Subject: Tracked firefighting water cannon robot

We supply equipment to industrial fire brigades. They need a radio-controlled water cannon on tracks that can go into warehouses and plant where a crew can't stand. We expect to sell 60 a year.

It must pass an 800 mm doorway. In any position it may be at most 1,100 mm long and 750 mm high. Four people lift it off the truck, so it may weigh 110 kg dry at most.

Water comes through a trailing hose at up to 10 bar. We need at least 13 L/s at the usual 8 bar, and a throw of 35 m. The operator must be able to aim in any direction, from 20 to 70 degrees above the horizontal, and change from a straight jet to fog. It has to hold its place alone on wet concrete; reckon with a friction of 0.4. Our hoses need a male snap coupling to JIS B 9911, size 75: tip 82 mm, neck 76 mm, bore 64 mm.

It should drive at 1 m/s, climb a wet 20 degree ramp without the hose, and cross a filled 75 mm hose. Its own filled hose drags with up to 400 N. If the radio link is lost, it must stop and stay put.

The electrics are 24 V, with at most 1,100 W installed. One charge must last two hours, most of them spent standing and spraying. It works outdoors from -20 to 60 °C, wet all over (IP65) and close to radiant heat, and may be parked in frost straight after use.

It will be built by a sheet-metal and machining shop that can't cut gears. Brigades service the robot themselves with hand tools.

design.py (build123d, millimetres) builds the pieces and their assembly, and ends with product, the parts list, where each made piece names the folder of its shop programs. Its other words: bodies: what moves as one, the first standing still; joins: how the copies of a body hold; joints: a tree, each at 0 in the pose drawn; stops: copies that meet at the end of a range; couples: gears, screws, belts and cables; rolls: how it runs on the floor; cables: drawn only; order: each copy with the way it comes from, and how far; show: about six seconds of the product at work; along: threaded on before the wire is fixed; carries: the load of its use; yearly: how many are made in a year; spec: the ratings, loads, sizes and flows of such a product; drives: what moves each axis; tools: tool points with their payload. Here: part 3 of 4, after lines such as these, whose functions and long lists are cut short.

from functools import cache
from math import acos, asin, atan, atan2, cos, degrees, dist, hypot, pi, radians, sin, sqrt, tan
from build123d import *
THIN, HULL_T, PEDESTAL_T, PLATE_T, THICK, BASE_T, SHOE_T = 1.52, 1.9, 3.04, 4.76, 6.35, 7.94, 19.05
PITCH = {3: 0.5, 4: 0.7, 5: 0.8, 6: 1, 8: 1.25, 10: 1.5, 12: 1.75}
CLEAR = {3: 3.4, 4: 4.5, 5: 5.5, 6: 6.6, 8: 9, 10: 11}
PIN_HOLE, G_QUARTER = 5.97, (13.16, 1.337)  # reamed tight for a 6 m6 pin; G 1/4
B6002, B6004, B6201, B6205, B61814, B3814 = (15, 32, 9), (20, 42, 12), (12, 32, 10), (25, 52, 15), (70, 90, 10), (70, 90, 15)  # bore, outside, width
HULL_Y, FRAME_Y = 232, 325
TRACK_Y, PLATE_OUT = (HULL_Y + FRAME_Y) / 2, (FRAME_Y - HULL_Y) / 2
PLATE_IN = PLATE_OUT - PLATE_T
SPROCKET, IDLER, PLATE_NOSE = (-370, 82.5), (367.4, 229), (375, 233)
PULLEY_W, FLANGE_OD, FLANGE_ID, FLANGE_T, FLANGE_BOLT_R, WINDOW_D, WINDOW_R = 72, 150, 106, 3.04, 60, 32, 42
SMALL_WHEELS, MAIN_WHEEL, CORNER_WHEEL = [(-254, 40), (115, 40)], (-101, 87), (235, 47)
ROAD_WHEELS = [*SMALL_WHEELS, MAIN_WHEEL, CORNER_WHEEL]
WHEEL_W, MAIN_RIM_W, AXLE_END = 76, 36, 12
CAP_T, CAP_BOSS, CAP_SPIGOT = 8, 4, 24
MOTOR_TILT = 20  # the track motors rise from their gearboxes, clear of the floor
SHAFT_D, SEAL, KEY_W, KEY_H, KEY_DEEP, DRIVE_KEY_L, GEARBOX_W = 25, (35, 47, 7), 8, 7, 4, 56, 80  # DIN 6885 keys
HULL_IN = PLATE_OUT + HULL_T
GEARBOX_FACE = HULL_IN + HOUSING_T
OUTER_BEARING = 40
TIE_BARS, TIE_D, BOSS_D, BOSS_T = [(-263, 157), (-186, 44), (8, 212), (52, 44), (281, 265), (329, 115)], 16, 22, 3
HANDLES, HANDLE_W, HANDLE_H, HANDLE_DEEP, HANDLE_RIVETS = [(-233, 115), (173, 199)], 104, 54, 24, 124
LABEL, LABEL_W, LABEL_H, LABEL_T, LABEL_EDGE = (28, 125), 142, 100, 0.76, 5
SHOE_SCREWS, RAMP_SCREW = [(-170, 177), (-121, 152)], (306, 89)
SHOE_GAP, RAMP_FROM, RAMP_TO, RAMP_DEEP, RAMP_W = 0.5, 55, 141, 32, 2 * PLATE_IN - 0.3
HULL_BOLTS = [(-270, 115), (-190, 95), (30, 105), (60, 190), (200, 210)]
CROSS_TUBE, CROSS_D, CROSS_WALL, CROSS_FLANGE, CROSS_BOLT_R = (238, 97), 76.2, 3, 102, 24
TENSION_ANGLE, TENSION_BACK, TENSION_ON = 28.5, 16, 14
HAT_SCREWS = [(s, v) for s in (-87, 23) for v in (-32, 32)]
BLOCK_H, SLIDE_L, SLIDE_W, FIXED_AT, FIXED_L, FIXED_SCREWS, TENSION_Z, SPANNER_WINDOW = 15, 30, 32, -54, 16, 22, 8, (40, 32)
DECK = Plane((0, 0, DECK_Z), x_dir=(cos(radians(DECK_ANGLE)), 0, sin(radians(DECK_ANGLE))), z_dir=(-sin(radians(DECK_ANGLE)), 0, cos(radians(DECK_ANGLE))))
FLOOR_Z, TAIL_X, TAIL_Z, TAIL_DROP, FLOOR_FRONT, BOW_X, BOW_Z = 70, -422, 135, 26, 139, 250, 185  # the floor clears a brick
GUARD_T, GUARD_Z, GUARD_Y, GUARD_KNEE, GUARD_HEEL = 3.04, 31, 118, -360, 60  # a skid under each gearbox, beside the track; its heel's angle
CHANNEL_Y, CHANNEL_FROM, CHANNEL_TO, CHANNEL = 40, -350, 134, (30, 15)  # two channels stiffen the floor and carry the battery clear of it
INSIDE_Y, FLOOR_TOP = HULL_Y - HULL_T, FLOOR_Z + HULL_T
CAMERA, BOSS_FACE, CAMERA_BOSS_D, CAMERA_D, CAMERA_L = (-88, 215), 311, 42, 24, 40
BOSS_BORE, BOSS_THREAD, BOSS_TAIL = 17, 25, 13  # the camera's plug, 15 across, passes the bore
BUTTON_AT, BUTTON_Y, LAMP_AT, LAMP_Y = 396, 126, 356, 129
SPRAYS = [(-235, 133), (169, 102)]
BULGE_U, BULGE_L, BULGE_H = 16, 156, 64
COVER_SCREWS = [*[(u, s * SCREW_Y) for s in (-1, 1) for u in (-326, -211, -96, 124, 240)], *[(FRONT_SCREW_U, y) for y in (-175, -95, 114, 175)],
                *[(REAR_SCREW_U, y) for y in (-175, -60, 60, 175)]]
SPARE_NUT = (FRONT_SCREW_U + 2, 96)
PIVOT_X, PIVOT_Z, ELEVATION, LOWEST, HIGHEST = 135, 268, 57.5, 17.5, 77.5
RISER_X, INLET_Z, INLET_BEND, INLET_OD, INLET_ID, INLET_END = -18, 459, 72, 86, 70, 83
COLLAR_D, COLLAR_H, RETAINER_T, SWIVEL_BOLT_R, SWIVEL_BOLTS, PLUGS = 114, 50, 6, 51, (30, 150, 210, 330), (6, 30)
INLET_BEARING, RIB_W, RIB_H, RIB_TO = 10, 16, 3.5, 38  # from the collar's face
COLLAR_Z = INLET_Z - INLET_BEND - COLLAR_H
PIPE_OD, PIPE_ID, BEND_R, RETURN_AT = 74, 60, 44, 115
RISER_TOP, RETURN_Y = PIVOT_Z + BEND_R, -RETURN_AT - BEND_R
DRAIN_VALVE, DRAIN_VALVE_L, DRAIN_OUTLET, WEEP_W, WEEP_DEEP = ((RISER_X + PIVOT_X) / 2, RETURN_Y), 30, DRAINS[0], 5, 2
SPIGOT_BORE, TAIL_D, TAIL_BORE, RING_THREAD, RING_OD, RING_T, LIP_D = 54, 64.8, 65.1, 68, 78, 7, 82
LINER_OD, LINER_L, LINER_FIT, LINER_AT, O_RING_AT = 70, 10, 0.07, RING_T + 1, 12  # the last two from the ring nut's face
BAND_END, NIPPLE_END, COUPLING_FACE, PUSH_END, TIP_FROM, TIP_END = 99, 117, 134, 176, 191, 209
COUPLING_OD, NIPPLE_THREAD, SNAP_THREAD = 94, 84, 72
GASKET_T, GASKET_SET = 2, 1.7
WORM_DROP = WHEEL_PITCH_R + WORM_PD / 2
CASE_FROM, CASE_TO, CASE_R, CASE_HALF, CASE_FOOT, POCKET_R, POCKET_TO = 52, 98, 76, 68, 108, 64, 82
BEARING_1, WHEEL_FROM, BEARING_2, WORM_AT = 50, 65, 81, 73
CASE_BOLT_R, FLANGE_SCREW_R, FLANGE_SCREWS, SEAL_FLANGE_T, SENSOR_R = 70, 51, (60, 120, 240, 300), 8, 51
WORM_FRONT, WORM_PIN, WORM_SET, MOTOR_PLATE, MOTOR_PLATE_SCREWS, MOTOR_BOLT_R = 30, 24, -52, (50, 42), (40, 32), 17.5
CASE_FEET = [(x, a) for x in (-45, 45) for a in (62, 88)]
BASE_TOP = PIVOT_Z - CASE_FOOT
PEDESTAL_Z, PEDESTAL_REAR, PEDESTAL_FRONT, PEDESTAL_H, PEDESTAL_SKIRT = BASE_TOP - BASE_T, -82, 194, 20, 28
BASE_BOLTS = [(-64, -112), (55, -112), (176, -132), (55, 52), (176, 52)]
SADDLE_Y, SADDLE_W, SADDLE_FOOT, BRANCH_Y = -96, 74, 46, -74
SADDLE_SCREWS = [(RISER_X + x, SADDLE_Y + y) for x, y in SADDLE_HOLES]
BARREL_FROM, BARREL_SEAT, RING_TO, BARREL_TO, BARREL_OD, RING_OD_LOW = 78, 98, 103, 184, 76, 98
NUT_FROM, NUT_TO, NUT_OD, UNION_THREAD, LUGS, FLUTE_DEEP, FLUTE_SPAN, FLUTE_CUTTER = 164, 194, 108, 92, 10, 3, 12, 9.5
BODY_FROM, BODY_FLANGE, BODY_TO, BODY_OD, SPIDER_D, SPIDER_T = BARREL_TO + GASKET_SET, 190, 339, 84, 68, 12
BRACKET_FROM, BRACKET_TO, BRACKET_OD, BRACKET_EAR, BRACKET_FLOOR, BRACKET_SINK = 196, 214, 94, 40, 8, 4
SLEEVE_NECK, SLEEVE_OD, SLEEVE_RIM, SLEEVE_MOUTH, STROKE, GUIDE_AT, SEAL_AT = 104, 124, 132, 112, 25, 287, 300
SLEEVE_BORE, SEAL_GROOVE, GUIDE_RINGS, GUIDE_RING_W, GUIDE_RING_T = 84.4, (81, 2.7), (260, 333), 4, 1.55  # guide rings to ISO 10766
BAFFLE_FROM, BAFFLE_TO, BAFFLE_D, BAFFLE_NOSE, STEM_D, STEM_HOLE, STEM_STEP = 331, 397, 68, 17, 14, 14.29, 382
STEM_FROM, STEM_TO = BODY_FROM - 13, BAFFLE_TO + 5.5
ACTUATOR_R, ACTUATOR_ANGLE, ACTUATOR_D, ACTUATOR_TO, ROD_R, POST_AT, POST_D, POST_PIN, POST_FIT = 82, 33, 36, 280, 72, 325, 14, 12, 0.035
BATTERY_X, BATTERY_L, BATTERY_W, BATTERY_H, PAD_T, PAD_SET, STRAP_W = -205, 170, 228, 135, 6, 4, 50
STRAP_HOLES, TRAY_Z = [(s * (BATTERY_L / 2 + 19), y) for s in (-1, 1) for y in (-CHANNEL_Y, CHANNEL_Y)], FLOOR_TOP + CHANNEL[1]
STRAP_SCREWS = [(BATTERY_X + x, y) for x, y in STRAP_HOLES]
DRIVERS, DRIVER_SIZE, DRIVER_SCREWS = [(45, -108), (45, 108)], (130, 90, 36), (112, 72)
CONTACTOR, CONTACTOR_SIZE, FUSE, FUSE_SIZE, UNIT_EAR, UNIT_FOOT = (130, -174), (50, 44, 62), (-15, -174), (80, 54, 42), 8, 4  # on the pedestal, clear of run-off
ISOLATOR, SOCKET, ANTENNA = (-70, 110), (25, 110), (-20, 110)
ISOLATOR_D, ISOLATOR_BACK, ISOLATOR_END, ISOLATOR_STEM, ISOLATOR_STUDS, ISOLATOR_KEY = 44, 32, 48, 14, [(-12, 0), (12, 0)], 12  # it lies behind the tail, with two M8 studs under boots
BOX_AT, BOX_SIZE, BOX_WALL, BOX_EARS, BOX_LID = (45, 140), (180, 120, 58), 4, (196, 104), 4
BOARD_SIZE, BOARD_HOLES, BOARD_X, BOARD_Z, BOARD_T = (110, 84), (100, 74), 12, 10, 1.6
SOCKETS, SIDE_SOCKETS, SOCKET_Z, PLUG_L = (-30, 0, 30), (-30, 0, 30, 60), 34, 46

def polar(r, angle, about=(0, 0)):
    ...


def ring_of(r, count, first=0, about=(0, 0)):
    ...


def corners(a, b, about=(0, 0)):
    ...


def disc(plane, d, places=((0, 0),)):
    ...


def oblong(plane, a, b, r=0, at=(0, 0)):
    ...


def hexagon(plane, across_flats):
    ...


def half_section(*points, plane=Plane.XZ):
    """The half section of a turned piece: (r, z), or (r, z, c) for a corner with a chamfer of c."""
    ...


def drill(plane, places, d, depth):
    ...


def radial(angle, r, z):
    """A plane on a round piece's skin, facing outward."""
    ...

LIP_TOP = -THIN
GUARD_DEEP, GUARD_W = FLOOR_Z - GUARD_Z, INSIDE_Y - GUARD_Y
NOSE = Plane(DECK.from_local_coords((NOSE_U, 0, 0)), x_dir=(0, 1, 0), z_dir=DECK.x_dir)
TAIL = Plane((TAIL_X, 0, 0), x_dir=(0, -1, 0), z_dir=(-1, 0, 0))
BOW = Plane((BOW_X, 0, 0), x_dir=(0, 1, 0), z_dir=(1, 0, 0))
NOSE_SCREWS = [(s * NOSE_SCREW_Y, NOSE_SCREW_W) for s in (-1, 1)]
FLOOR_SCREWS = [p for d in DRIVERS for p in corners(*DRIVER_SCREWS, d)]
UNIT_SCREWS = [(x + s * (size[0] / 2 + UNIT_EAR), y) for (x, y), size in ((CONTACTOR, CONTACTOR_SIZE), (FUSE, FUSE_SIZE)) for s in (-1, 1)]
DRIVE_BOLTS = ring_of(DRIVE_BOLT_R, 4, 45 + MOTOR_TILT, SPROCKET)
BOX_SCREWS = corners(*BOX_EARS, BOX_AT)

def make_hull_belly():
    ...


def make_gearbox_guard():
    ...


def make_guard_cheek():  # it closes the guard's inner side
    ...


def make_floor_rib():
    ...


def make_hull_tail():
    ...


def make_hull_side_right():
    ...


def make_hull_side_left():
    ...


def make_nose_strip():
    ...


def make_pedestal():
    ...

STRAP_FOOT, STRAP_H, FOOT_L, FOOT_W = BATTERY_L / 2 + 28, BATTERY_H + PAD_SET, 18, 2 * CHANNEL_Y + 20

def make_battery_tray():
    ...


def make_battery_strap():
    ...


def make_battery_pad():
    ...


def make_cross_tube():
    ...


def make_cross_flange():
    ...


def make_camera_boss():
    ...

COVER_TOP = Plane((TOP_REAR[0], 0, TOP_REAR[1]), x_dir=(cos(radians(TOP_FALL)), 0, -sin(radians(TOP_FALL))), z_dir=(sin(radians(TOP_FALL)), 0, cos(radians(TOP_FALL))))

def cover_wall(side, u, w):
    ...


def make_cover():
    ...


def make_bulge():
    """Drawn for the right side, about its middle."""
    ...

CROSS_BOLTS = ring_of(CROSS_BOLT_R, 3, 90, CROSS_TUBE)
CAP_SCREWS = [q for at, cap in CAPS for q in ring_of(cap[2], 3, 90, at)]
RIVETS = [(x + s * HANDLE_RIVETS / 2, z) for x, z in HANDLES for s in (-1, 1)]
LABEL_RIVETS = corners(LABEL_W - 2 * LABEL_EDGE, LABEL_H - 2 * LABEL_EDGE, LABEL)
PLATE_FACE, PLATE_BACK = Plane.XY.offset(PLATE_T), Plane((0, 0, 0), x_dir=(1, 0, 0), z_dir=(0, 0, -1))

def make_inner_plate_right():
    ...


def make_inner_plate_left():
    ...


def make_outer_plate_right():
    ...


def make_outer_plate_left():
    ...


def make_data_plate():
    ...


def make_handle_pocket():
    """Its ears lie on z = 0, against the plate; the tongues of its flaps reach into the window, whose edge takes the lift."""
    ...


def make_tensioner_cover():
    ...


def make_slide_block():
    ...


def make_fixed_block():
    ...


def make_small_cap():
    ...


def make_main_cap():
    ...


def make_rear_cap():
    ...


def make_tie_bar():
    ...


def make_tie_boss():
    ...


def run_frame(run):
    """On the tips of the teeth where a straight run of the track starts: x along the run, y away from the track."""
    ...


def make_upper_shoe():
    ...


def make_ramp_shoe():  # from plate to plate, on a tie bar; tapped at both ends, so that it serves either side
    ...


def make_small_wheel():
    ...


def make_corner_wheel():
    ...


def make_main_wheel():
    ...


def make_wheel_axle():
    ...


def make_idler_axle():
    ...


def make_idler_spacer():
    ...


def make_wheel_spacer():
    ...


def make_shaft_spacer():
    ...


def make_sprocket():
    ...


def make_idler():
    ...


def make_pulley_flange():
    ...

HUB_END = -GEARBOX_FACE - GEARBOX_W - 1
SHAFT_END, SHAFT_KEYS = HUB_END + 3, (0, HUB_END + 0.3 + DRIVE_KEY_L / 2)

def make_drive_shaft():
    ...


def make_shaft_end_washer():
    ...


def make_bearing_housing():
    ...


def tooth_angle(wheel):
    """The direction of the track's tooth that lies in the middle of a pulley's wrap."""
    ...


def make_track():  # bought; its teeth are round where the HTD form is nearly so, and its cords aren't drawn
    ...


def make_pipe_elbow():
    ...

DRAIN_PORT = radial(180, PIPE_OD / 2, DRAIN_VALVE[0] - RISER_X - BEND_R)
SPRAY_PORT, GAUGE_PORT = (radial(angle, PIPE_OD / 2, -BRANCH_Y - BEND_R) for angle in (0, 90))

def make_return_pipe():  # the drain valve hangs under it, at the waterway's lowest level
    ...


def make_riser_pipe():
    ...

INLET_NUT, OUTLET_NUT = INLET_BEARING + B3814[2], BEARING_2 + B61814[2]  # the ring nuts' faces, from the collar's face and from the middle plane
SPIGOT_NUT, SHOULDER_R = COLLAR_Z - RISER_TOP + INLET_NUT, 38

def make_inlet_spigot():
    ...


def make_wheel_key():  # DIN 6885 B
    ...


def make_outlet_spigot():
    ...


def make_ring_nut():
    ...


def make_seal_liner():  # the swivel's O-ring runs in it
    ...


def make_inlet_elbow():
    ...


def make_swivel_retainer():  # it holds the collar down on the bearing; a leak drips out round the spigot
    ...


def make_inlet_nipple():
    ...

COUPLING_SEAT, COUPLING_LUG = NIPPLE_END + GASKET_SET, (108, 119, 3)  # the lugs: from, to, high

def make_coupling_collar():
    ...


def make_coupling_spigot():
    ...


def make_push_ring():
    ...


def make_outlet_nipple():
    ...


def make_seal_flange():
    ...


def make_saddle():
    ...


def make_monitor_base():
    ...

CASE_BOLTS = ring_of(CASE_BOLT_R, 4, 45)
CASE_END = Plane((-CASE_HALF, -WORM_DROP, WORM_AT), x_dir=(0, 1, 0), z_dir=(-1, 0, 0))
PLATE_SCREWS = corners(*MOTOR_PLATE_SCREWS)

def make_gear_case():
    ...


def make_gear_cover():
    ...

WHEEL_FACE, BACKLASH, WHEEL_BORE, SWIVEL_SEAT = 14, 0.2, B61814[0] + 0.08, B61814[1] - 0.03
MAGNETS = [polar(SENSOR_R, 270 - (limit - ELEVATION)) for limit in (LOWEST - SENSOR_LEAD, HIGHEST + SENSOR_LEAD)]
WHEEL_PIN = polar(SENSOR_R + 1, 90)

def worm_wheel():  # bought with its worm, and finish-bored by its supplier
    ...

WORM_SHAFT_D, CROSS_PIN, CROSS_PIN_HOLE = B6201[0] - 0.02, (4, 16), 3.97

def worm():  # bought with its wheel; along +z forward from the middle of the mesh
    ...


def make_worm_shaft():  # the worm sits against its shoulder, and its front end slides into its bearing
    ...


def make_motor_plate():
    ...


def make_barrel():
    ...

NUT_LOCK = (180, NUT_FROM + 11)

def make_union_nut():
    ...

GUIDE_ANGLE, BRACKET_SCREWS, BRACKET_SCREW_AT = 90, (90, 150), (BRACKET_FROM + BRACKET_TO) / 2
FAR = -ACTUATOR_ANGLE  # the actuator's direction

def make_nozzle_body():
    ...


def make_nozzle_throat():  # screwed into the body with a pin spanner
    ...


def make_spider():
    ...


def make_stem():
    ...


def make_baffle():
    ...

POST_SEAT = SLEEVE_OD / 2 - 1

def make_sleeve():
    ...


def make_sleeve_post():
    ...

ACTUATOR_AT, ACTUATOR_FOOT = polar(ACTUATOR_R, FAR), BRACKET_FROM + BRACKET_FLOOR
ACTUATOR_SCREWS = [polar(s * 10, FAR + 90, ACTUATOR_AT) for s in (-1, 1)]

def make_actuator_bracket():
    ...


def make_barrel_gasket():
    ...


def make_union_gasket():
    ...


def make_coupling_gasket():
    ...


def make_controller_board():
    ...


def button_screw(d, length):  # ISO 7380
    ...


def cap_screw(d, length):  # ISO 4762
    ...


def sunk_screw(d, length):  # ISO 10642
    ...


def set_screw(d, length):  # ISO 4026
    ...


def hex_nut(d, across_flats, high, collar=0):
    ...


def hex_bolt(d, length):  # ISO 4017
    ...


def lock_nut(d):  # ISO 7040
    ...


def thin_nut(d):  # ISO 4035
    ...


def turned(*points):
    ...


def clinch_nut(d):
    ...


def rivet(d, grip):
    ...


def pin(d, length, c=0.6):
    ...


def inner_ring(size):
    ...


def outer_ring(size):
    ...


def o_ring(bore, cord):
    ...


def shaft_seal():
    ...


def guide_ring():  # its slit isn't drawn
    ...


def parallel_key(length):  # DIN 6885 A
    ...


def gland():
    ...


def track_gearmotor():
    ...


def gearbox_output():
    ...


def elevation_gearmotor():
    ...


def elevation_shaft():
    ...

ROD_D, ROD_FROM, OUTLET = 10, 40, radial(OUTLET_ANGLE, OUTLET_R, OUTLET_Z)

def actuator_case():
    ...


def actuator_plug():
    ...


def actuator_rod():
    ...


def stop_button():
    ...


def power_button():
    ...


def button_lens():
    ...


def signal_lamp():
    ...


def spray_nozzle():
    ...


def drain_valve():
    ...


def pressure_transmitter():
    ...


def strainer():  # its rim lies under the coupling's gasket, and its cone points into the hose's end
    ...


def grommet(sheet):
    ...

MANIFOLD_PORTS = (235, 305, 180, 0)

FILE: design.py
def spray_manifold():
    with BuildPart() as p:
        revolve(half_section((4, -7), (6.58, -7), (6.58, 3), (11, 3), (11, 34, 2), (0, 34), (0, 30), (4, 30)), Axis.Z)
        for angle in MANIFOLD_PORTS:
            extrude(disc(radial(angle, 8, 22), 10), 9)
            drill(radial(angle, 17, 22), [(0, 0)], 6, 8)
            drill(radial(angle, 17, 22), [(0, 0)], 1.5, 15)
    return p.part


def camera():
    return turned((0, -CAMERA_L), (CAMERA_D / 2, -CAMERA_L), (CAMERA_D / 2, 0.5), (CAMERA_D / 2 - 2, 1.5), (0, 2.5))


def limit_switch():
    return turned((0, 32), (3, 32), (3, 0), (0, 0))


BATTERY_POSTS, CHARGE_PLUG = [(-55, s * 75) for s in (-1, 1)], (-73, -42)


def battery():
    with BuildPart() as p:
        extrude(oblong(Plane.XY, BATTERY_L, BATTERY_W, 8), BATTERY_H)
        chamfer(p.faces().sort_by(Axis.Z)[0].edges() + p.faces().sort_by(Axis.Z)[-1].edges(), 2)
        extrude(disc(Plane.XY.offset(BATTERY_H), 18, BATTERY_POSTS), 12)
        extrude(disc(Plane.XY.offset(BATTERY_H), 14, [CHARGE_PLUG]), 8)
    return p.part


def track_driver():
    a, b, high = DRIVER_SIZE
    with BuildPart() as p:
        extrude(oblong(Plane.XY, a, b, 5), high)
        for y in range(-30, 31, 10):
            extrude(oblong(Plane.XY.offset(high), a - 10, 2.5, at=(0, y)), 10)
        drill(PLATE_BACK, corners(*DRIVER_SCREWS), 5, 12)
    return p.part


def switchgear(a, b, high, r):
    """A sealed unit on a foot; its terminals lie under its cover."""
    with BuildPart() as p:
        extrude(oblong(Plane.XY, a + 4 * UNIT_EAR, 20, 6), UNIT_FOOT)
        extrude(oblong(Plane.XY, a, b, r), high)
        extrude(oblong(Plane.XY.offset(high), a + 2, b + 2, r + 1), -8)
        drill(Plane.XY.offset(UNIT_FOOT), [(s * (a / 2 + UNIT_EAR), 0) for s in (-1, 1)], CLEAR[5], UNIT_FOOT)
    return p.part


def isolator():
    with BuildPart() as p:
        add(turned((0, -ISOLATOR_BACK), (ISOLATOR_D / 2, -ISOLATOR_BACK), (ISOLATOR_D / 2, -HULL_T, 3), (11, -HULL_T), (11, ISOLATOR_STEM, 1), (0, ISOLATOR_STEM)))
        extrude(disc(Plane.XY.offset(-ISOLATOR_END), 18, ISOLATOR_STUDS), ISOLATOR_END - ISOLATOR_BACK)
        drill(Plane.XY.offset(ISOLATOR_STEM), [(0, 0)], ISOLATOR_KEY, ISOLATOR_STEM)
    return p.part


def isolator_key():  # it comes with the switch, and locks in it with a quarter turn
    with BuildPart() as p:
        add(turned((0, 0), (ISOLATOR_KEY / 2, 0, 1), (ISOLATOR_KEY / 2, ISOLATOR_STEM + 3, 1), (0, ISOLATOR_STEM + 3)))
        extrude(oblong(Plane.XY.offset(ISOLATOR_STEM + 1), 10, 36, 3), 14)
    return p.part


def charge_socket():
    return turned((0, -26), (10, -26), (10, -14), (11, -14), (11, 0), (14, 0), (14, 3), (12.5, 3), (12.5, 16, 1.5), (0, 16))


def antenna():
    with BuildPart() as p:
        add(turned((0, -12), (4, -12), (4, 0), (10, 0), (10, 5), (7, 8), (7, 26, 2), (0, 26)))
        extrude(disc(Plane.XZ, 10, [(0, 18)]), -105, taper=0.5)
    return p.part


BOX_POSTS, BOARD_POSTS = corners(BOX_SIZE[0] - 16, BOX_SIZE[1] - 16), corners(*BOARD_HOLES, (BOARD_X, 0))
RECEIVER_X, RECEIVER_SIZE = -64, (28, 44, 13)
SOCKET_PLANES = [*[Plane((-BOX_SIZE[0] / 2, y, SOCKET_Z), z_dir=(-1, 0, 0)) for y in SOCKETS], *[Plane((x, -BOX_SIZE[1] / 2, SOCKET_Z), z_dir=(0, -1, 0)) for x in SIDE_SOCKETS],
                 *[Plane((BOX_SIZE[0] / 2, y, SOCKET_Z), z_dir=(1, 0, 0)) for y in SOCKETS]]
GLAND_PLANE = Plane((RECEIVER_X, -BOX_SIZE[1] / 2, SOCKET_Z), z_dir=(0, -1, 0))


def panel_socket():  # M12, IEC 61076-2
    with BuildPart() as p:
        extrude(hexagon(Plane.XY, 19), 4)
        revolve(half_section((0, -8), (8, -8, 0.8), (8, 4), (7.25, 4), (7.25, 12, 0.4), (6, 12), (6, 5), (0, 5)), Axis.Z)
    return p.part


def cable_plug():
    return turned((0, 6), (6, 6, 0.5), (6, 12), (7.5, 12), (7.5, 24, 0.5), (6.5, 24), (6.5, 36), (4.5, PLUG_L), (0, PLUG_L))


def control_box():
    a, b, high = BOX_SIZE
    with BuildPart() as p:
        extrude(oblong(Plane.XY, a, b, 6), high)
        extrude(oblong(Plane.XY, BOX_EARS[0] + 14, b, 6), 4)
        extrude(oblong(Plane.XY.offset(BOX_WALL), a - 2 * BOX_WALL, b - 2 * BOX_WALL, 3), high, mode=Mode.SUBTRACT)
        extrude(disc(Plane.XY, 12, BOX_POSTS), high)
        extrude(disc(Plane.XY, 7, BOARD_POSTS), BOARD_Z)
        drill(Plane.XY.offset(high), BOX_POSTS, 4, 12)
        drill(Plane.XY.offset(BOARD_Z), BOARD_POSTS, 3, 8)
        drill(Plane.XY.offset(4), corners(*BOX_EARS), CLEAR[5], 4)
        for wall in SOCKET_PLANES:
            drill(wall, [(0, 0)], 16, BOX_WALL)
        drill(GLAND_PLANE, [(0, 0)], 12, BOX_WALL)
    return p.part

def box_lid():
    with BuildPart() as p:
        extrude(oblong(Plane.XY, *BOX_SIZE[:2], 6), BOX_LID)
        drill(Plane.XY.offset(BOX_LID), BOX_POSTS, CLEAR[4], BOX_LID)
    return p.part


def receiver():
    with BuildPart() as p:
        extrude(oblong(Plane.XY, *RECEIVER_SIZE[:2], 2), RECEIVER_SIZE[2])
    return p.part


# ---------------------------------------------------------------- where the copies go; in the track units the right side comes first
SIDES = (-1, 1)
X, Y, Z = Vector(1, 0, 0), Vector(0, 1, 0), Vector(0, 0, 1)
JET_WAY = Vector(cos(radians(ELEVATION)), 0, sin(radians(ELEVATION)))
PIVOT = Vector(PIVOT_X, 0, PIVOT_Z)
JET = Plane(PIVOT, x_dir=JET_WAY.cross(Y), z_dir=JET_WAY).location
GEAR, WHEEL = Plane(PIVOT, x_dir=X, z_dir=-Y).location, Plane(PIVOT, x_dir=-Z, z_dir=-Y).location
WORM = Plane(PIVOT - Y * WORM_AT - Z * WORM_DROP, x_dir=Z, z_dir=X).location
AIM_MOTOR = GEAR * CASE_END.location
INLET, COLLAR = Plane((RISER_X, 0, INLET_Z), x_dir=Z, z_dir=-X).location, Pos(RISER_X, 0, COLLAR_Z)
COVER, TOP, BOX = DECK.location, DECK.location * COVER_TOP.location, Pos(*BOX_AT, PEDESTAL_Z)
ACTUATOR = JET * Pos(*ACTUATOR_AT, ACTUATOR_FOOT) * Rot(0, 0, FAR)
OVER = Rot(180, 0, 0)
ELBOWS = [(PIVOT - Y * BEND_R, Y, JET_WAY), (PIVOT - Y * RETURN_AT, -Y, -X), ((RISER_X + BEND_R, RETURN_Y, PIVOT_Z), -X, Y), ((RISER_X, -BEND_R, PIVOT_Z), Y, Z)]  # start, heading, turn


def across(places, *levels, angle=90):
    """On both track units, at (x, z) and at each level from the track's middle; +z points outward, or inward for a level given as (t, -1)."""
    return [Plane((x, side * (TRACK_Y + t), z), x_dir=X * cos(radians(angle)) + Z * sin(radians(angle)), z_dir=Y * side * way).location
            for side in SIDES for x, z in places for t, way in (q if isinstance(q, tuple) else (q, 1) for q in levels)]


def both_faces(t):
    return (-t, -1), (t, 1)


def flat(y):
    return Plane((0, y, 0), x_dir=X, z_dir=-Y).location


def on(base, places, z=0, over=False):
    return [base * Pos(*q, z) * (OVER if over else Location()) for q in places]


def on_pulleys(places, level):
    return [at * q for wheel in (SPROCKET, IDLER) for at in across([wheel], 0, angle=tooth_angle(wheel)) for turn in (OVER, Location()) for q in on(turn, places, level)]


WORLD, HERE = Location(), [(0, 0)]
DRIVE = across([SPROCKET], 0, angle=tooth_angle(SPROCKET))
SHOE_Y = (HULL_Y + PLATE_T, FRAME_Y - PLATE_T - SHOE_T)
WHEEL_BEARINGS, IDLER_BEARINGS = across(ROAD_WHEELS, *both_faces(WHEEL_W / 2 - B6002[2])), across([IDLER], *both_faces(PULLEY_W / 2 - B6004[2]))
RING_NUTS = [COLLAR * Pos(0, 0, INLET_NUT), GEAR * Pos(0, 0, OUTLET_NUT)]
RETURN_PIPE = Plane((RISER_X + BEND_R, RETURN_Y, PIVOT_Z), x_dir=Z, z_dir=X).location
RISER_PIPE = Plane((RISER_X, -BEND_R, PIVOT_Z), x_dir=Z, z_dir=-Y).location
TENSIONERS = across([IDLER], *both_faces(PLATE_OUT), angle=TENSION_ANGLE)
TENSION_SCREW_L = 65
SPRAY_PLACES = [COVER * cover_wall(side, *spray).location for side in SIDES for spray in SPRAYS]
BUTTONS, LAMPS = on(TOP, [(BUTTON_AT, s * BUTTON_Y) for s in SIDES]), on(TOP, [(LAMP_AT, s * LAMP_Y) for s in SIDES])
PANEL = on(TAIL.location, [ISOLATOR, SOCKET, ANTENNA])
behind = lambda places, t: [at * Pos(0, 0, -t) * OVER for at in places]
skin = lambda base, angle, r, z: base * radial(angle, r, z).location

AT = {
    "Hull belly": [WORLD], "Hull tail": [WORLD], "Hull side right": [WORLD], "Hull side left": [WORLD], "Nose strip": [WORLD],
    "Gearbox guard": [Pos(0, side * (GUARD_Y + GUARD_W / 2), 0) for side in SIDES], "Guard cheek": [flat(HULL_T - GUARD_Y), flat(GUARD_Y)],
    "Floor rib": [Pos(0, side * CHANNEL_Y, FLOOR_TOP) for side in SIDES], "Pedestal": [Pos(0, 0, PEDESTAL_Z)], "Battery tray": [Pos(BATTERY_X, 0, TRAY_Z)],
    "Clinch nut M5": [*on(COVER, [*COVER_SCREWS, SPARE_NUT], LIP_TOP - HULL_T, True), *on(WORLD, BOX_SCREWS, PEDESTAL_Z - PEDESTAL_T, True), *on(WORLD, STRAP_SCREWS, TRAY_Z - HULL_T, True),
                      *on(WORLD, UNIT_SCREWS, PEDESTAL_Z - PEDESTAL_T, True)],
    "Clinch nut M6": [*on(NOSE.location, NOSE_SCREWS, -2 * HULL_T, True), *on(WORLD, BASE_BOLTS, PEDESTAL_Z - PEDESTAL_T, True)],
    "Nose screw, thread lock": on(NOSE.location, NOSE_SCREWS),
    "Camera boss": on(BOW.location, [CAMERA]), "Camera nut": on(BOW.location, [CAMERA], -HULL_T, True), "Camera": on(BOW.location, [CAMERA], BOSS_FACE - BOW_X),
    "Cover": [COVER], "Bulge": [COVER * Pos(BULGE_U, 0, 0) * Rot(0, 0, a) for a in (0, 180)], "Cover screw, thread lock": on(COVER, COVER_SCREWS),
    "Power button": BUTTONS[:1], "Power button lens": BUTTONS[:1], "Stop button": BUTTONS[1:], "Signal lamp": LAMPS,
    "Panel nut": [*behind(BUTTONS, THIN), PANEL[0], *behind(PANEL[1:2], HULL_T)], "Lamp nut": [*behind(LAMPS, THIN), *behind(PANEL[2:], HULL_T)],
    "Spray nozzle": SPRAY_PLACES, "Spray nozzle nut": behind(SPRAY_PLACES, THIN),
    "Inner plate right": [flat(-HULL_Y)], "Inner plate left": [flat(HULL_Y)], "Outer plate right": [flat(PLATE_T - FRAME_Y)], "Outer plate left": [flat(FRAME_Y - PLATE_T)],
    "Hull bolt": across(HULL_BOLTS, -PLATE_IN), "Hull nut": across(HULL_BOLTS, (-HULL_IN, -1)),
    "Cross tube": [Pos(CROSS_TUBE[0], 0, CROSS_TUBE[1]) * Rot(90, 0, 0)], "Cross flange": across([CROSS_TUBE], -PLATE_OUT), "Cross tube screw, thread lock": across(CROSS_BOLTS, -PLATE_IN),
    "Tie bar": across(TIE_BARS, 0), "Tie boss": across(TIE_BARS, PLATE_OUT), "Tie bolt": across(TIE_BARS, PLATE_OUT + BOSS_T), "Tie screw": across(TIE_BARS, (-PLATE_OUT, -1)),
    "Upper shoe": [flat(-SHOE_Y[0]), flat(-SHOE_Y[1]), flat(SHOE_Y[0] + SHOE_T), flat(SHOE_Y[1] + SHOE_T)], "Ramp shoe": [flat(side * (SHOE_Y[0] + RAMP_W / 2)) * run_frame(1).location for side in SIDES],
    "Shoe screw": across(SHOE_SCREWS, *both_faces(PLATE_OUT)), "Ramp shoe screw": across([RAMP_SCREW], (-PLATE_OUT, -1)),
    "Handle pocket": across(HANDLES, PLATE_IN, angle=0), "Handle rivet": across(RIVETS, PLATE_OUT),
    "Data plate": across([LABEL], PLATE_OUT + LABEL_T, angle=0)[:1], "Data plate rivet": across(LABEL_RIVETS, PLATE_OUT + LABEL_T)[:4],
    "Tensioner cover": TENSIONERS, "Tensioner cover screw, thread lock": [q for at in TENSIONERS for q in on(at, HAT_SCREWS, THIN)],
    "Slide block": TENSIONERS, "Axle screw": [at * Pos(0, 0, BLOCK_H) for at in TENSIONERS], "Fixed block": [at * Pos(FIXED_AT, 0, 0) for at in TENSIONERS],
    "Block screw": [q for at in TENSIONERS for q in on(at, [(FIXED_AT, s * FIXED_SCREWS / 2) for s in SIDES], -PLATE_T, True)],
    "Tension screw": [at * Pos(-SLIDE_L / 2 - TENSION_SCREW_L, 0, TENSION_Z) * Rot(0, -90, 0) * Rot(0, 0, 30) for at in TENSIONERS],
    "Tension nut": [at * Pos(FIXED_AT - FIXED_L / 2, 0, TENSION_Z) * Rot(0, -90, 0) * Rot(0, 0, 30) for at in TENSIONERS],
    "Rear cap": across([SPROCKET], PLATE_OUT), "Main cap": across([MAIN_WHEEL], PLATE_OUT), "Small cap": across([*SMALL_WHEELS, CORNER_WHEEL], PLATE_OUT),
    "Cap screw": across(CAP_SCREWS, PLATE_OUT + CAP_T - 4.6),
    "Small wheel": across(SMALL_WHEELS, 0), "Main wheel": across([MAIN_WHEEL], 0), "Corner wheel": across([CORNER_WHEEL], 0), "Wheel axle": across(ROAD_WHEELS, 0),
    "Wheel bearing inner": WHEEL_BEARINGS, "Wheel bearing outer": WHEEL_BEARINGS, "Wheel spacer": across(ROAD_WHEELS, *both_faces(WHEEL_W / 2)),
    "Idler": across([IDLER], 0, angle=tooth_angle(IDLER)), "Idler axle": across([IDLER], 0), "Idler spacer": across([IDLER], *both_faces(PULLEY_W / 2)),
    "Idler bearing inner": IDLER_BEARINGS, "Idler bearing outer": IDLER_BEARINGS,
    "Pulley flange": on_pulleys(HERE, PULLEY_W / 2), "Flange screw, thread lock": on_pulleys(ring_of(FLANGE_BOLT_R, 3), PULLEY_W / 2 + FLANGE_T),
    "Sprocket": DRIVE, "Drive shaft": DRIVE, "Drive key": [skin(at, 0, SHAFT_D / 2, z) for at in DRIVE for z in SHAFT_KEYS], "Shaft spacer": across([SPROCKET], PULLEY_W / 2),
    "Cap bearing inner": across([SPROCKET], OUTER_BEARING), "Cap bearing outer": across([SPROCKET], OUTER_BEARING),
    "Drive bearing inner": across([SPROCKET], -GEARBOX_FACE), "Drive bearing outer": across([SPROCKET], -GEARBOX_FACE),
    "Bearing housing": across([SPROCKET], 0, angle=MOTOR_TILT), "Shaft seal": across([SPROCKET], -PLATE_IN - SEAL[2]), "Drive bolt": across(DRIVE_BOLTS, -PLATE_IN),
    "Track gearmotor": across([SPROCKET], -GEARBOX_FACE, angle=MOTOR_TILT), "Track gearmotor output": [at * Pos(0, 0, -GEARBOX_FACE) for at in DRIVE],
    "Shaft end washer": across([SPROCKET], (HUB_END, -1)), "Shaft end screw": across([SPROCKET], (HUB_END - THICK, -1)),
    "Track": [flat(side * TRACK_Y) for side in SIDES],
    "Pipe elbow": [Plane(start, x_dir=-turn, z_dir=heading).location for start, heading, turn in ELBOWS],
    "Return pipe": [RETURN_PIPE], "Drain valve": [RETURN_PIPE * DRAIN_PORT.location], "Riser pipe": [RISER_PIPE], "Pressure transmitter": [RISER_PIPE * GAUGE_PORT.location],
    "Pedestal grommet": on(WORLD, [DRAIN_VALVE], PEDESTAL_Z - PEDESTAL_T), "Belly grommet": on(WORLD, [DRAIN_OUTLET], FLOOR_Z),
    "Spray manifold": [Pos(RISER_X, BRANCH_Y, PIVOT_Z + PIPE_OD / 2)], "Inlet spigot": [Pos(RISER_X, 0, RISER_TOP)], "Seal flange": [GEAR],
    "Saddle": [Pos(RISER_X, SADDLE_Y, BASE_TOP)], "Monitor base": [Pos(0, 0, PEDESTAL_Z)], "Base bolt": on(WORLD, BASE_BOLTS, BASE_TOP),
    "Foot screw": on(WORLD, [(PIVOT_X + x, -a) for x, a in CASE_FEET], PEDESTAL_Z, True), "Saddle screw": on(WORLD, SADDLE_SCREWS, PEDESTAL_Z, True),
    **{f"{name} bearing {ring}": on(base, HERE, z) for name, base, z in (("Swivel", COLLAR, INLET_BEARING), ("Elevation", GEAR, BEARING_1), ("Steady", GEAR, BEARING_2)) for ring in ("inner", "outer")},
    "Ring nut": RING_NUTS, "Swivel O-ring": [at * Pos(0, 0, O_RING_AT) for at in RING_NUTS], "Seal liner": [at * Pos(0, 0, LINER_AT) for at in RING_NUTS],
    "Stop pin": [WHEEL * Pos(*WHEEL_PIN, WORM_AT - WHEEL_FACE / 2)], "Strainer": [INLET * Pos(0, 0, NIPPLE_END)],
    "Inlet elbow": [COLLAR], "Swivel retainer": [COLLAR], "Retainer screw": on(COLLAR, [polar(SWIVEL_BOLT_R, a) for a in SWIVEL_BOLTS], -RETAINER_T, True),
    "Grease plug": [skin(COLLAR, 0, COLLAR_D / 2 + RIB_H, z) for z in PLUGS],
    "Inlet nipple": [INLET], "Coupling collar": [INLET], "Coupling spigot": [INLET], "Push ring": [INLET], "Coupling gasket": [INLET * Pos(0, 0, NIPPLE_END + GASKET_SET / 2)],
    "Gear case": [GEAR], "Gear cover": [GEAR], "Case bolt": on(GEAR, CASE_BOLTS, CASE_TO - 3.5), "Case plug": on(GEAR, [(WORM_SET, -WORM_DROP)], CASE_TO),
    "Seal flange screw": on(GEAR, [polar(FLANGE_SCREW_R, a) for a in FLANGE_SCREWS], CASE_TO + SEAL_FLANGE_T),
    "Outlet spigot": [WHEEL], "Worm wheel": [WHEEL], "Wheel key": [skin(WHEEL, 0, B61814[0] / 2, WORM_AT)], "Limit magnet": on(WHEEL, MAGNETS, WORM_AT - WHEEL_FACE / 2),
    "Limit switch": on(GEAR, [(-SENSOR_R, 0)], WHEEL_FROM - 0.5, True), "Limit switch nut": on(GEAR, [(-SENSOR_R, 0)], BEND_R, True),
    "Worm": [WORM], "Worm shaft": [WORM], "Worm pin": [skin(WORM, 90, -CROSS_PIN[1] / 2, WORM_PIN)], "Worm set screw": [skin(WORM, 90, 9, WORM_SET)],
    **{f"Worm {name} bearing {ring}": on(WORM, HERE, z) for name, z in (("front", WORM_FRONT), ("rear", -CASE_HALF)) for ring in ("inner", "outer")},
    "Motor plate": [AIM_MOTOR], "Motor plate screw": on(AIM_MOTOR, PLATE_SCREWS, THICK), "Motor screw": on(AIM_MOTOR, [(s * MOTOR_BOLT_R, 0) for s in SIDES], 0, True),
    "Elevation gearmotor": [AIM_MOTOR * Pos(0, 0, THICK)], "Elevation gearmotor shaft": [AIM_MOTOR * Pos(0, 0, THICK)],
    "Outlet nipple": [JET], "Barrel": [JET], "Barrel gasket": [JET * Pos(0, 0, BARREL_SEAT - GASKET_SET / 2)], "Union gasket": [JET * Pos(0, 0, BARREL_TO + GASKET_SET / 2)],
    "Union nut": [JET], "Union lock screw": [skin(JET, NUT_LOCK[0], UNION_THREAD / 2 + 8, NUT_LOCK[1])], "Nozzle body": [JET], "Nozzle throat": [JET], "Spider": [JET], "Stem": [JET], "Baffle": [JET],
    "Stem nut": [JET * Pos(0, 0, BODY_FROM) * OVER], "Baffle nut": [JET * Pos(0, 0, BAFFLE_TO)], "Sleeve O-ring": [JET * Pos(0, 0, SEAL_AT + SEAL_GROOVE[1] / 2)],
    "Guide ring": [JET * Pos(0, 0, z) for z in GUIDE_RINGS], "Actuator plug": [ACTUATOR * OUTLET.location],
    "Pattern sleeve": [JET], "Guide screw, thread lock": [skin(JET, -GUIDE_ANGLE, BODY_OD / 2 + 9, GUIDE_AT)], "Sleeve post": [skin(JET, FAR, POST_SEAT, POST_AT)],
    "Actuator bracket": [JET], "Bracket screw": [skin(JET, -a, BRACKET_OD / 2, BRACKET_SCREW_AT) for a in BRACKET_SCREWS], "Actuator screw": on(JET, ACTUATOR_SCREWS, BRACKET_FROM + BRACKET_SINK, True),
    "Pattern actuator": [ACTUATOR], "Pattern actuator rod": on(JET, [polar(ROD_R, FAR)], ACTUATOR_FOOT), "Rod nut": on(JET, [polar(ROD_R, FAR)], POST_AT + 5),
    "Battery": [Pos(BATTERY_X, 0, TRAY_Z + THIN)], "Battery pad": [Pos(BATTERY_X, 0, TRAY_Z + THIN + STRAP_H - PAD_T)], "Battery strap": [Pos(BATTERY_X, 0, TRAY_Z + THIN)],
    "Strap screw": on(WORLD, STRAP_SCREWS, TRAY_Z + 2 * THIN), "Floor screw, thread lock": on(WORLD, FLOOR_SCREWS, FLOOR_Z, True),
    "Track driver": on(WORLD, DRIVERS, FLOOR_TOP), "Contactor": on(WORLD, [CONTACTOR], PEDESTAL_Z), "Main fuse": on(WORLD, [FUSE], PEDESTAL_Z),
    "Switchgear screw": on(WORLD, UNIT_SCREWS, PEDESTAL_Z + UNIT_FOOT),
    "Isolator switch": PANEL[:1], "Isolator key": PANEL[:1], "Charge socket": PANEL[1:2], "Antenna": PANEL[2:],
    "Control box": [BOX], "Control box lid": [BOX * Pos(0, 0, BOX_SIZE[2])], "Lid screw": on(BOX, BOX_POSTS, BOX_SIZE[2] + BOX_LID), "Box screw": on(WORLD, BOX_SCREWS, PEDESTAL_Z + 4),
    **{name: [BOX * wall.location for wall in SOCKET_PLANES] for name in ("Panel socket", "Cable plug")},
    "Cable gland": [BOX * GLAND_PLANE.location], "Controller board": [BOX * Pos(BOARD_X, 0, BOARD_Z)], "Board screw": on(BOX, BOARD_POSTS, BOARD_Z + BOARD_T),
    "Radio receiver": [BOX * Pos(RECEIVER_X, 0, BOX_WALL)],
}


def placed(name, part):
    return [at * part for at in AT[name]]


if __name__ == "__main__":
    assembly = Compound(children=[
        *placed("Hull belly", make_hull_belly()),  # Hull belly
        *placed("Hull tail", make_hull_tail()),  # Hull tail
        *placed("Hull side right", make_hull_side_right()),  # Hull side right
        *placed("Hull side left", make_hull_side_left()),  # Hull side left
        *placed("Gearbox guard", make_gearbox_guard()),  # Gearbox guard
        *placed("Guard cheek", make_guard_cheek()),  # Guard cheek
        *placed("Floor rib", make_floor_rib()),  # Floor rib
        *placed("Nose strip", make_nose_strip()),  # Nose strip
        *placed("Pedestal", make_pedestal()),  # Pedestal
        *placed("Battery tray", make_battery_tray()),  # Battery tray
        *placed("Cover", make_cover()),  # Cover
        *placed("Bulge", make_bulge()),  # Bulge
        *placed("Battery strap", make_battery_strap()),  # Battery strap
        *placed("Battery pad", make_battery_pad()),  # Battery pad
        *placed("Inner plate right", make_inner_plate_right()),  # Inner plate right
        *placed("Inner plate left", make_inner_plate_left()),  # Inner plate left
        *placed("Outer plate right", make_outer_plate_right()),  # Outer plate right
        *placed("Outer plate left", make_outer_plate_left()),  # Outer plate left
        *placed("Cross tube", make_cross_tube()),  # Cross tube
        *placed("Cross flange", make_cross_flange()),  # Cross flange
        *placed("Camera boss", make_camera_boss()),  # Camera boss
        *placed("Tie boss", make_tie_boss()),  # Tie boss
        *placed("Rear cap", make_rear_cap()),  # Rear cap
        *placed("Main cap", make_main_cap()),  # Main cap
        *placed("Small cap", make_small_cap()),  # Small cap
        *placed("Handle pocket", make_handle_pocket()),  # Handle pocket
        *placed("Tensioner cover", make_tensioner_cover()),  # Tensioner cover
        *placed("Data plate", make_data_plate()),  # Data plate
        *placed("Tie bar", make_tie_bar()),  # Tie bar
        *placed("Idler", make_idler()),  # Idler
        *placed("Sprocket", make_sprocket()),  # Sprocket
        *placed("Bearing housing", make_bearing_housing()),  # Bearing housing
        *placed("Monitor base", make_monitor_base()),  # Monitor base
        *placed("Motor plate", make_motor_plate()),  # Motor plate
        *placed("Spider", make_spider()),  # Spider
        *placed("Return pipe", make_return_pipe()),  # Return pipe
        *placed("Riser pipe", make_riser_pipe()),  # Riser pipe
        *placed("Seal flange", make_seal_flange()),  # Seal flange
        *placed("Pulley flange", make_pulley_flange()),  # Pulley flange
        *placed("Saddle", make_saddle()),  # Saddle
        *placed("Gear case", make_gear_case()),  # Gear case
        *placed("Gear cover", make_gear_cover()),  # Gear cover
        *placed("Upper shoe", make_upper_shoe()),  # Upper shoe
        *placed("Ramp shoe", make_ramp_shoe()),  # Ramp shoe
        *placed("Small wheel", make_small_wheel()),  # Small wheel
        *placed("Main wheel", make_main_wheel()),  # Main wheel
        *placed("Corner wheel", make_corner_wheel()),  # Corner wheel
        *placed("Slide block", make_slide_block()),  # Slide block
        *placed("Fixed block", make_fixed_block()),  # Fixed block
        *placed("Wheel axle", make_wheel_axle()),  # Wheel axle
        *placed("Wheel spacer", make_wheel_spacer()),  # Wheel spacer
        *placed("Idler axle", make_idler_axle()),  # Idler axle
        *placed("Idler spacer", make_idler_spacer()),  # Idler spacer
        *placed("Shaft spacer", make_shaft_spacer()),  # Shaft spacer
        *placed("Drive shaft", make_drive_shaft()),  # Drive shaft
        *placed("Shaft end washer", make_shaft_end_washer()),  # Shaft end washer
        *placed("Stem", make_stem()),  # Stem
        *placed("Pipe elbow", make_pipe_elbow()),  # Pipe elbow
        *placed("Inlet elbow", make_inlet_elbow()),  # Inlet elbow
        *placed("Swivel retainer", make_swivel_retainer()),  # Swivel retainer
        *placed("Inlet spigot", make_inlet_spigot()),  # Inlet spigot
        *placed("Outlet spigot", make_outlet_spigot()),  # Outlet spigot
        *placed("Ring nut", make_ring_nut()),  # Ring nut
        *placed("Seal liner", make_seal_liner()),  # Seal liner
        *placed("Inlet nipple", make_inlet_nipple()),  # Inlet nipple
        *placed("Coupling collar", make_coupling_collar()),  # Coupling collar
        *placed("Coupling spigot", make_coupling_spigot()),  # Coupling spigot
        *placed("Push ring", make_push_ring()),  # Push ring
        *placed("Outlet nipple", make_outlet_nipple()),  # Outlet nipple
        *placed("Barrel", make_barrel()),  # Barrel
        *placed("Union nut", make_union_nut()),  # Union nut
        *placed("Nozzle body", make_nozzle_body()),  # Nozzle body
        *placed("Nozzle throat", make_nozzle_throat()),  # Nozzle throat
        *placed("Actuator bracket", make_actuator_bracket()),  # Actuator bracket
        *placed("Baffle", make_baffle()),  # Baffle
        *placed("Pattern sleeve", make_sleeve()),  # Pattern sleeve
        *placed("Sleeve post", make_sleeve_post()),  # Sleeve post
        *placed("Worm shaft", make_worm_shaft()),  # Worm shaft
        *placed("Worm", worm()),  # Worm
        *placed("Worm wheel", worm_wheel()),  # Worm wheel
        *placed("Barrel gasket", make_barrel_gasket()),  # Barrel gasket
        *placed("Union gasket", make_union_gasket()),  # Union gasket
        *placed("Coupling gasket", make_coupling_gasket()),  # Coupling gasket
        *placed("Controller board", make_controller_board()),  # Controller board
        *placed("Nose screw, thread lock", button_screw(6, 10)),  # Nose screw, thread lock
        *placed("Cover screw, thread lock", button_screw(5, 10)),  # Cover screw, thread lock
        *placed("Hull bolt", button_screw(8, 20)),  # Hull bolt
        *placed("Cross tube screw, thread lock", button_screw(6, 12)),  # Cross tube screw, thread lock
        *placed("Tie bolt", button_screw(8, 20)),  # Tie bolt
        *placed("Tie screw", sunk_screw(6, 16)),  # Tie screw
        *placed("Shoe screw", sunk_screw(5, 20)),  # Shoe screw
        *placed("Ramp shoe screw", sunk_screw(5, 20)),  # Ramp shoe screw
        *placed("Tensioner cover screw, thread lock", button_screw(4, 6)),  # Tensioner cover screw, thread lock
        *placed("Axle screw", sunk_screw(6, 20)),  # Axle screw
        *placed("Block screw", sunk_screw(5, 16)),  # Block screw
        *placed("Tension screw", hex_bolt(8, TENSION_SCREW_L)),  # Tension screw
        *placed("Cap screw", cap_screw(4, 8)),  # Cap screw
        *placed("Flange screw, thread lock", sunk_screw(4, 10)),  # Flange screw, thread lock
        *placed("Drive bolt", button_screw(8, 45)),  # Drive bolt
        *placed("Shaft end screw", cap_screw(10, 25)),  # Shaft end screw
        *placed("Base bolt", cap_screw(6, 16)),  # Base bolt
        *placed("Foot screw", sunk_screw(6, 20)),  # Foot screw
        *placed("Saddle screw", sunk_screw(6, 16)),  # Saddle screw
        *placed("Retainer screw", sunk_screw(5, 16)),  # Retainer screw
        *placed("Grease plug", set_screw(6, 6)),  # Grease plug
        *placed("Case bolt", cap_screw(5, 50)),  # Case bolt
        *placed("Case plug", set_screw(8, 8)),  # Case plug
        *placed("Seal flange screw", cap_screw(6, 16)),  # Seal flange screw
        *placed("Worm set screw", set_screw(4, 6)),  # Worm set screw
        *placed("Motor plate screw", cap_screw(4, 12)),  # Motor plate screw
        *placed("Motor screw", sunk_screw(4, 12)),  # Motor screw
        *placed("Union lock screw", set_screw(5, 8)),  # Union lock screw
        *placed("Guide screw, thread lock", set_screw(6, 12)),  # Guide screw, thread lock
        *placed("Bracket screw", button_screw(4, 10)),  # Bracket screw
        *placed("Actuator screw", cap_screw(4, 12)),  # Actuator screw
        *placed("Strap screw", button_screw(5, 8)),  # Strap screw
        *placed("Floor screw, thread lock", button_screw(5, 10)),  # Floor screw, thread lock
        *placed("Lid screw", cap_screw(4, 12)),  # Lid screw
        *placed("Box screw", button_screw(5, 10)),  # Box screw
        *placed("Switchgear screw", button_screw(5, 10)),  # Switchgear screw
        *placed("Board screw", cap_screw(3, 8)),  # Board screw
        *placed("Clinch nut M5", clinch_nut(5)),  # Clinch nut M5
        *placed("Clinch nut M6", clinch_nut(6)),  # Clinch nut M6

        *placed("Hull nut", lock_nut(8)),  # Hull nut
        *placed("Tension nut", thin_nut(8)),  # Tension nut
        *placed("Limit switch nut", thin_nut(6)),  # Limit switch nut
        *placed("Camera nut", hex_nut(BOSS_THREAD, 30, 5)),  # Camera nut
        *placed("Lamp nut", thin_nut(8)),  # Lamp nut
        *placed("Stem nut", lock_nut(10)),  # Stem nut
        *placed("Baffle nut", thin_nut(10)),  # Baffle nut
        *placed("Rod nut", lock_nut(6)),  # Rod nut
        *placed("Stop pin", pin(6, 20)),  # Stop pin
        *placed("Worm pin", pin(*CROSS_PIN)),  # Worm pin
        *placed("Handle rivet", rivet(4, PLATE_T + THIN)),  # Handle rivet
        *placed("Data plate rivet", rivet(3, PLATE_T + LABEL_T)),  # Data plate rivet
        *placed("Limit magnet", pin(6, 3, 0.2)),  # Limit magnet
        *placed("Wheel bearing inner", inner_ring(B6002)),  # Wheel bearing inner
        *placed("Wheel bearing outer", outer_ring(B6002)),  # Wheel bearing outer
        *placed("Idler bearing inner", inner_ring(B6004)),  # Idler bearing inner
        *placed("Idler bearing outer", outer_ring(B6004)),  # Idler bearing outer
        *placed("Cap bearing inner", inner_ring(B6004)),  # Cap bearing inner
        *placed("Cap bearing outer", outer_ring(B6004)),  # Cap bearing outer
        *placed("Drive bearing inner", inner_ring(B6205)),  # Drive bearing inner
        *placed("Drive bearing outer", outer_ring(B6205)),  # Drive bearing outer
        *placed("Worm front bearing inner", inner_ring(B6201)),  # Worm front bearing inner
        *placed("Worm front bearing outer", outer_ring(B6201)),  # Worm front bearing outer
        *placed("Worm rear bearing inner", inner_ring(B6002)),  # Worm rear bearing inner
        *placed("Worm rear bearing outer", outer_ring(B6002)),  # Worm rear bearing outer
        *placed("Swivel bearing inner", inner_ring(B3814)),  # Swivel bearing inner
        *placed("Swivel bearing outer", outer_ring(B3814)),  # Swivel bearing outer
        *placed("Elevation bearing inner", inner_ring(B3814)),  # Elevation bearing inner
        *placed("Elevation bearing outer", outer_ring(B3814)),  # Elevation bearing outer
        *placed("Steady bearing inner", inner_ring(B61814)),  # Steady bearing inner
        *placed("Steady bearing outer", outer_ring(B61814)),  # Steady bearing outer
        *placed("Swivel O-ring", o_ring(60, 3)),  # Swivel O-ring
        *placed("Sleeve O-ring", o_ring(SEAL_GROOVE[0], 2)),  # Sleeve O-ring
        *placed("Guide ring", guide_ring()),  # Guide ring
        *placed("Shaft seal", shaft_seal()),  # Shaft seal
        *placed("Drive key", parallel_key(DRIVE_KEY_L)),  # Drive key
        *placed("Wheel key", make_wheel_key()),  # Wheel key
        *placed("Track", make_track()),  # Track
        *placed("Track gearmotor", track_gearmotor()),  # Track gearmotor
        *placed("Track gearmotor output", gearbox_output()),  # Track gearmotor output
        *placed("Elevation gearmotor", elevation_gearmotor()),  # Elevation gearmotor
        *placed("Elevation gearmotor shaft", elevation_shaft()),  # Elevation gearmotor shaft
        *placed("Pattern actuator", actuator_case()),  # Pattern actuator
        *placed("Pattern actuator rod", actuator_rod()),  # Pattern actuator rod
        *placed("Actuator plug", actuator_plug()),  # Actuator plug
        *placed("Stop button", stop_button()),  # Stop button
        *placed("Power button", power_button()),  # Power button
        *placed("Power button lens", button_lens()),  # Power button lens
        *placed("Panel nut", hex_nut(22, 27, 4)),  # Panel nut
        *placed("Signal lamp", signal_lamp()),  # Signal lamp
        *placed("Spray nozzle", spray_nozzle()),  # Spray nozzle
        *placed("Spray nozzle nut", hex_nut(G_QUARTER[0], 17, 5)),  # Spray nozzle nut
        *placed("Spray manifold", spray_manifold()),  # Spray manifold
        *placed("Drain valve", drain_valve()),  # Drain valve
        *placed("Pressure transmitter", pressure_transmitter()),  # Pressure transmitter
        *placed("Strainer", strainer()),  # Strainer
        *placed("Pedestal grommet", grommet(PEDESTAL_T)),  # Pedestal grommet
        *placed("Belly grommet", grommet(HULL_T)),  # Belly grommet
        *placed("Camera", camera()),  # Camera
        *placed("Limit switch", limit_switch()),  # Limit switch
        *placed("Battery", battery()),  # Battery
        *placed("Track driver", track_driver()),  # Track driver
        *placed("Contactor", switchgear(*CONTACTOR_SIZE, 8)),  # Contactor
        *placed("Main fuse", switchgear(*FUSE_SIZE, 5)),  # Main fuse
        *placed("Isolator switch", isolator()),  # Isolator switch
        *placed("Isolator key", isolator_key()),  # Isolator key
        *placed("Charge socket", charge_socket()),  # Charge socket
        *placed("Antenna", antenna()),  # Antenna
        *placed("Control box", control_box()),  # Control box
        *placed("Control box lid", box_lid()),  # Control box lid
        *placed("Cable gland", gland()),  # Cable gland
        *placed("Panel socket", panel_socket()),  # Panel socket
        *placed("Cable plug", cable_plug()),  # Cable plug
        *placed("Radio receiver", receiver()),  # Radio receiver
    ])


# ---------------------------------------------------------------- the product
STEEL, ALU, SHEET_ALU, CAST, STAINLESS, ACETAL = "steel DC01", "aluminium 6061-T6", "aluminium 5052-H32", "aluminium A356", "stainless steel 304", "acetal (POM)"
STRONG_STEEL, HARD_STAINLESS = "structural steel S355", "stainless steel 420"
YELLOW, RED, GREY, BRONZE_GREY = "#f6bd0c paint", "#e03414 paint", "#77777a anodised aluminium", "#857a70 anodised aluminium"
# Recoil at the rated 10 bar, and the drag of a filled hose, in newtons. Only its tracks hold the robot, with a friction of 0.4 on a wet floor, so the controller
# reads the pressure and keeps the barrel high enough for it: over 17.5 degrees to 5 bar, 35 at 7 bar and 45 at 10 bar, and in proportion between (0.33 at most).
# With no pressure, or no signal, it keeps to 45 degrees or more, ready for the pump; a fog halves the recoil, and may go to the lowest elevation at 10 bar.
# It drives forward under the full jet only with the barrel over 72 degrees, where jet and hose take a friction of 0.36 and 23 N m a track. Over 1 bar it doesn't turn.
WATER_BAR, RECOIL, HOSE_PULL = 10, 800, 400
TRACK_MOTOR = "brushless geared motor 24 V 500 W, 150 rpm 27 N m, right-angle 20:1 with hollow shaft, Hall encoder and spring brake 4 N m on the motor, IP67"
AIM_GEARMOTOR = "DC geared motor 24 V 40 W, 90 rpm 3 N m, with encoder and suppression, IP65"
WORM_SET_NAME = "matched worm set, module 2, 60:1, centres 72, right hand"
SLEEVE_ACTUATOR = "linear actuator 24 V 30 W, 1200 N at 4 mm/s, stroke 25, with end switches, potentiometer and M8 socket, IP66"


def made(folder, material, finish, *threads):
    return {"folder": folder, "material": material, "finish": finish, **({"threads": list(threads)} if threads else {})}


def screw(standard, material=STAINLESS):
    return {"bought": standard, "material": material, "finish": "stainless steel"}


def wet_bearing(number):  # stainless, with rubber seals (2RS)
    return {"bought": f"BEARING {number}", "material": HARD_STAINLESS, "finish": "stainless steel"}


def thin_bearing(name, kind, inner, outer):
    return {f"{name} {ring}": {"bought": kind, "material": HARD_STAINLESS, "finish": "stainless steel", "grams": grams} for ring, grams in (("inner", inner), ("outer", outer))}


def male(d, pitch, z0, z1):
    return {"male": True, "d": d, "pitch": pitch, "from": [0, 0, z0], "to": [0, 0, z1]}


def female(d, pitch, z0, z1):
    return {**male(d, pitch, z0, z1), "male": False}


def tapped(plane, places, d, depth, pitch=None):
    return [{"male": False, "d": d, "pitch": pitch or PITCH[d], "from": plane.from_local_coords((*q, 0)), "to": plane.from_local_coords((*q, -depth))} for q in places]


PIECES = {
    "Hull belly": made("hull_belly", STRONG_STEEL, YELLOW),
    "Hull tail": made("hull_tail", STEEL, YELLOW),
    "Hull side right": made("hull_side_right", STRONG_STEEL, YELLOW),
    "Hull side left": made("hull_side_left", STRONG_STEEL, YELLOW),
    "Gearbox guard": made("gearbox_guard", STRONG_STEEL, YELLOW),
    "Guard cheek": made("guard_cheek", STRONG_STEEL, YELLOW),
    "Floor rib": made("floor_rib", STEEL, YELLOW),
    "Nose strip": made("nose_strip", STEEL, YELLOW),
    "Pedestal": made("pedestal", STRONG_STEEL, YELLOW),
    "Battery tray": made("battery_tray", STEEL, "zinc steel"),
    "Cover": made("cover", STEEL, YELLOW),
    "Bulge": made("bulge", STEEL, YELLOW),
    "Battery strap": made("battery_strap", STEEL, "zinc steel"),
    "Battery pad": made("battery_pad", "foam", "black rubber"),
    # The side plates are steel for their weight: with aluminium ones the tracks would grip a wet floor too little to drag the hose
    "Inner plate right": made("inner_plate_right", STRONG_STEEL, YELLOW),
    "Inner plate left": made("inner_plate_left", STRONG_STEEL, YELLOW),
    "Outer plate right": made("outer_plate_right", STRONG_STEEL, YELLOW),
    "Outer plate left": made("outer_plate_left", STRONG_STEEL, YELLOW),
    "Cross tube": made("cross_tube", ALU, YELLOW),
    "Cross flange": made("cross_flange", ALU, YELLOW),
    "Camera boss": made("camera_boss", ALU, YELLOW, male(BOSS_THREAD, 1.5, -BOSS_TAIL, -2.5)),
    "Tie boss": made("tie_boss", ALU, YELLOW),
    "Rear cap": made("rear_cap", ALU, YELLOW),
    "Main cap": made("main_cap", ALU, YELLOW),
    "Small cap": made("small_cap", ALU, YELLOW),
    "Handle pocket": made("handle_pocket", SHEET_ALU, YELLOW),
    "Tensioner cover": made("tensioner_cover", SHEET_ALU, YELLOW),
    "Data plate": made("data_plate", SHEET_ALU, "#6f7174 paint"),
    "Tie bar": made("tie_bar", ALU, "aluminium"),
    "Idler": made("idler", ALU, "aluminium"),
    "Sprocket": made("sprocket", ALU, "aluminium"),
    "Bearing housing": made("bearing_housing", ALU, "aluminium"),
    "Monitor base": made("monitor_base", ALU, "aluminium"),
    "Motor plate": made("motor_plate", ALU, "aluminium"),
    "Spider": made("spider", ALU, "aluminium"),
    "Return pipe": made("return_pipe", ALU, "black paint"),
    "Riser pipe": made("riser_pipe", ALU, "black paint"),
    "Seal flange": made("seal_flange", ALU, "black paint"),
    "Pulley flange": made("pulley_flange", SHEET_ALU, "aluminium"),
    "Saddle": made("saddle", SHEET_ALU, "black paint"),
    "Gear case": made("gear_case", ALU, "black anodised aluminium"),
    "Gear cover": made("gear_cover", ALU, "black anodised aluminium"),
    "Upper shoe": made("upper_shoe", ACETAL, "black plastic"),
    "Ramp shoe": made("ramp_shoe", ACETAL, "black plastic"),
    "Small wheel": made("small_wheel", ACETAL, "black plastic"),
    "Main wheel": made("main_wheel", ACETAL, "black plastic"),
    "Corner wheel": made("corner_wheel", ACETAL, "black plastic"),
    "Slide block": made("slide_block", STAINLESS, "stainless steel"),
    "Fixed block": made("fixed_block", STAINLESS, "stainless steel"),
    "Wheel axle": made("wheel_axle", STAINLESS, "stainless steel"),
    "Idler axle": made("idler_axle", STAINLESS, "stainless steel"),
    "Idler spacer": made("idler_spacer", STAINLESS, "stainless steel"),
    "Shaft spacer": made("shaft_spacer", STAINLESS, "stainless steel"),
    "Drive shaft": made("drive_shaft", STAINLESS, "stainless steel"),
    "Shaft end washer": made("shaft_end_washer", STAINLESS, "stainless steel"),
    "Stem": made("stem", STAINLESS, "stainless steel", male(10, 1.5, STEM_FROM, BODY_FROM + SPIDER_T - 3), male(10, 1.5, STEM_STEP + 3, STEM_TO)),
    "Pipe elbow": made("pipe_elbow", CAST, "black paint"),
    "Inlet elbow": made("inlet_elbow", CAST, RED),
    "Swivel retainer": made("swivel_retainer", ALU, RED),
    "Inlet spigot": made("inlet_spigot", ALU, "black paint", male(RING_THREAD, 1.5, SPIGOT_NUT + 1, SPIGOT_NUT + RING_T)),
    "Outlet spigot": made("outlet_spigot", ALU, "black paint", male(RING_THREAD, 1.5, OUTLET_NUT + 1, OUTLET_NUT + RING_T)),
    "Ring nut": made("ring_nut", STAINLESS, "stainless steel", female(RING_THREAD, 1.5, 0, RING_T)),
    "Seal liner": made("seal_liner", "stainless steel 316", "stainless steel"),
    "Inlet nipple": made("inlet_nipple", ALU, "#a5a29c anodised aluminium", male(NIPPLE_THREAD, 2, BAND_END + 3.5, NIPPLE_END)),
    "Coupling collar": made("coupling_collar", ALU, RED, female(NIPPLE_THREAD, 2, BAND_END, COUPLING_SEAT - 4), female(SNAP_THREAD, 1.5, COUPLING_SEAT, COUPLING_FACE)),
    "Coupling spigot": made("coupling_spigot", ALU, "aluminium", male(SNAP_THREAD, 1.5, COUPLING_SEAT, COUPLING_FACE - 3)),
    "Push ring": made("push_ring", ALU, "aluminium"),
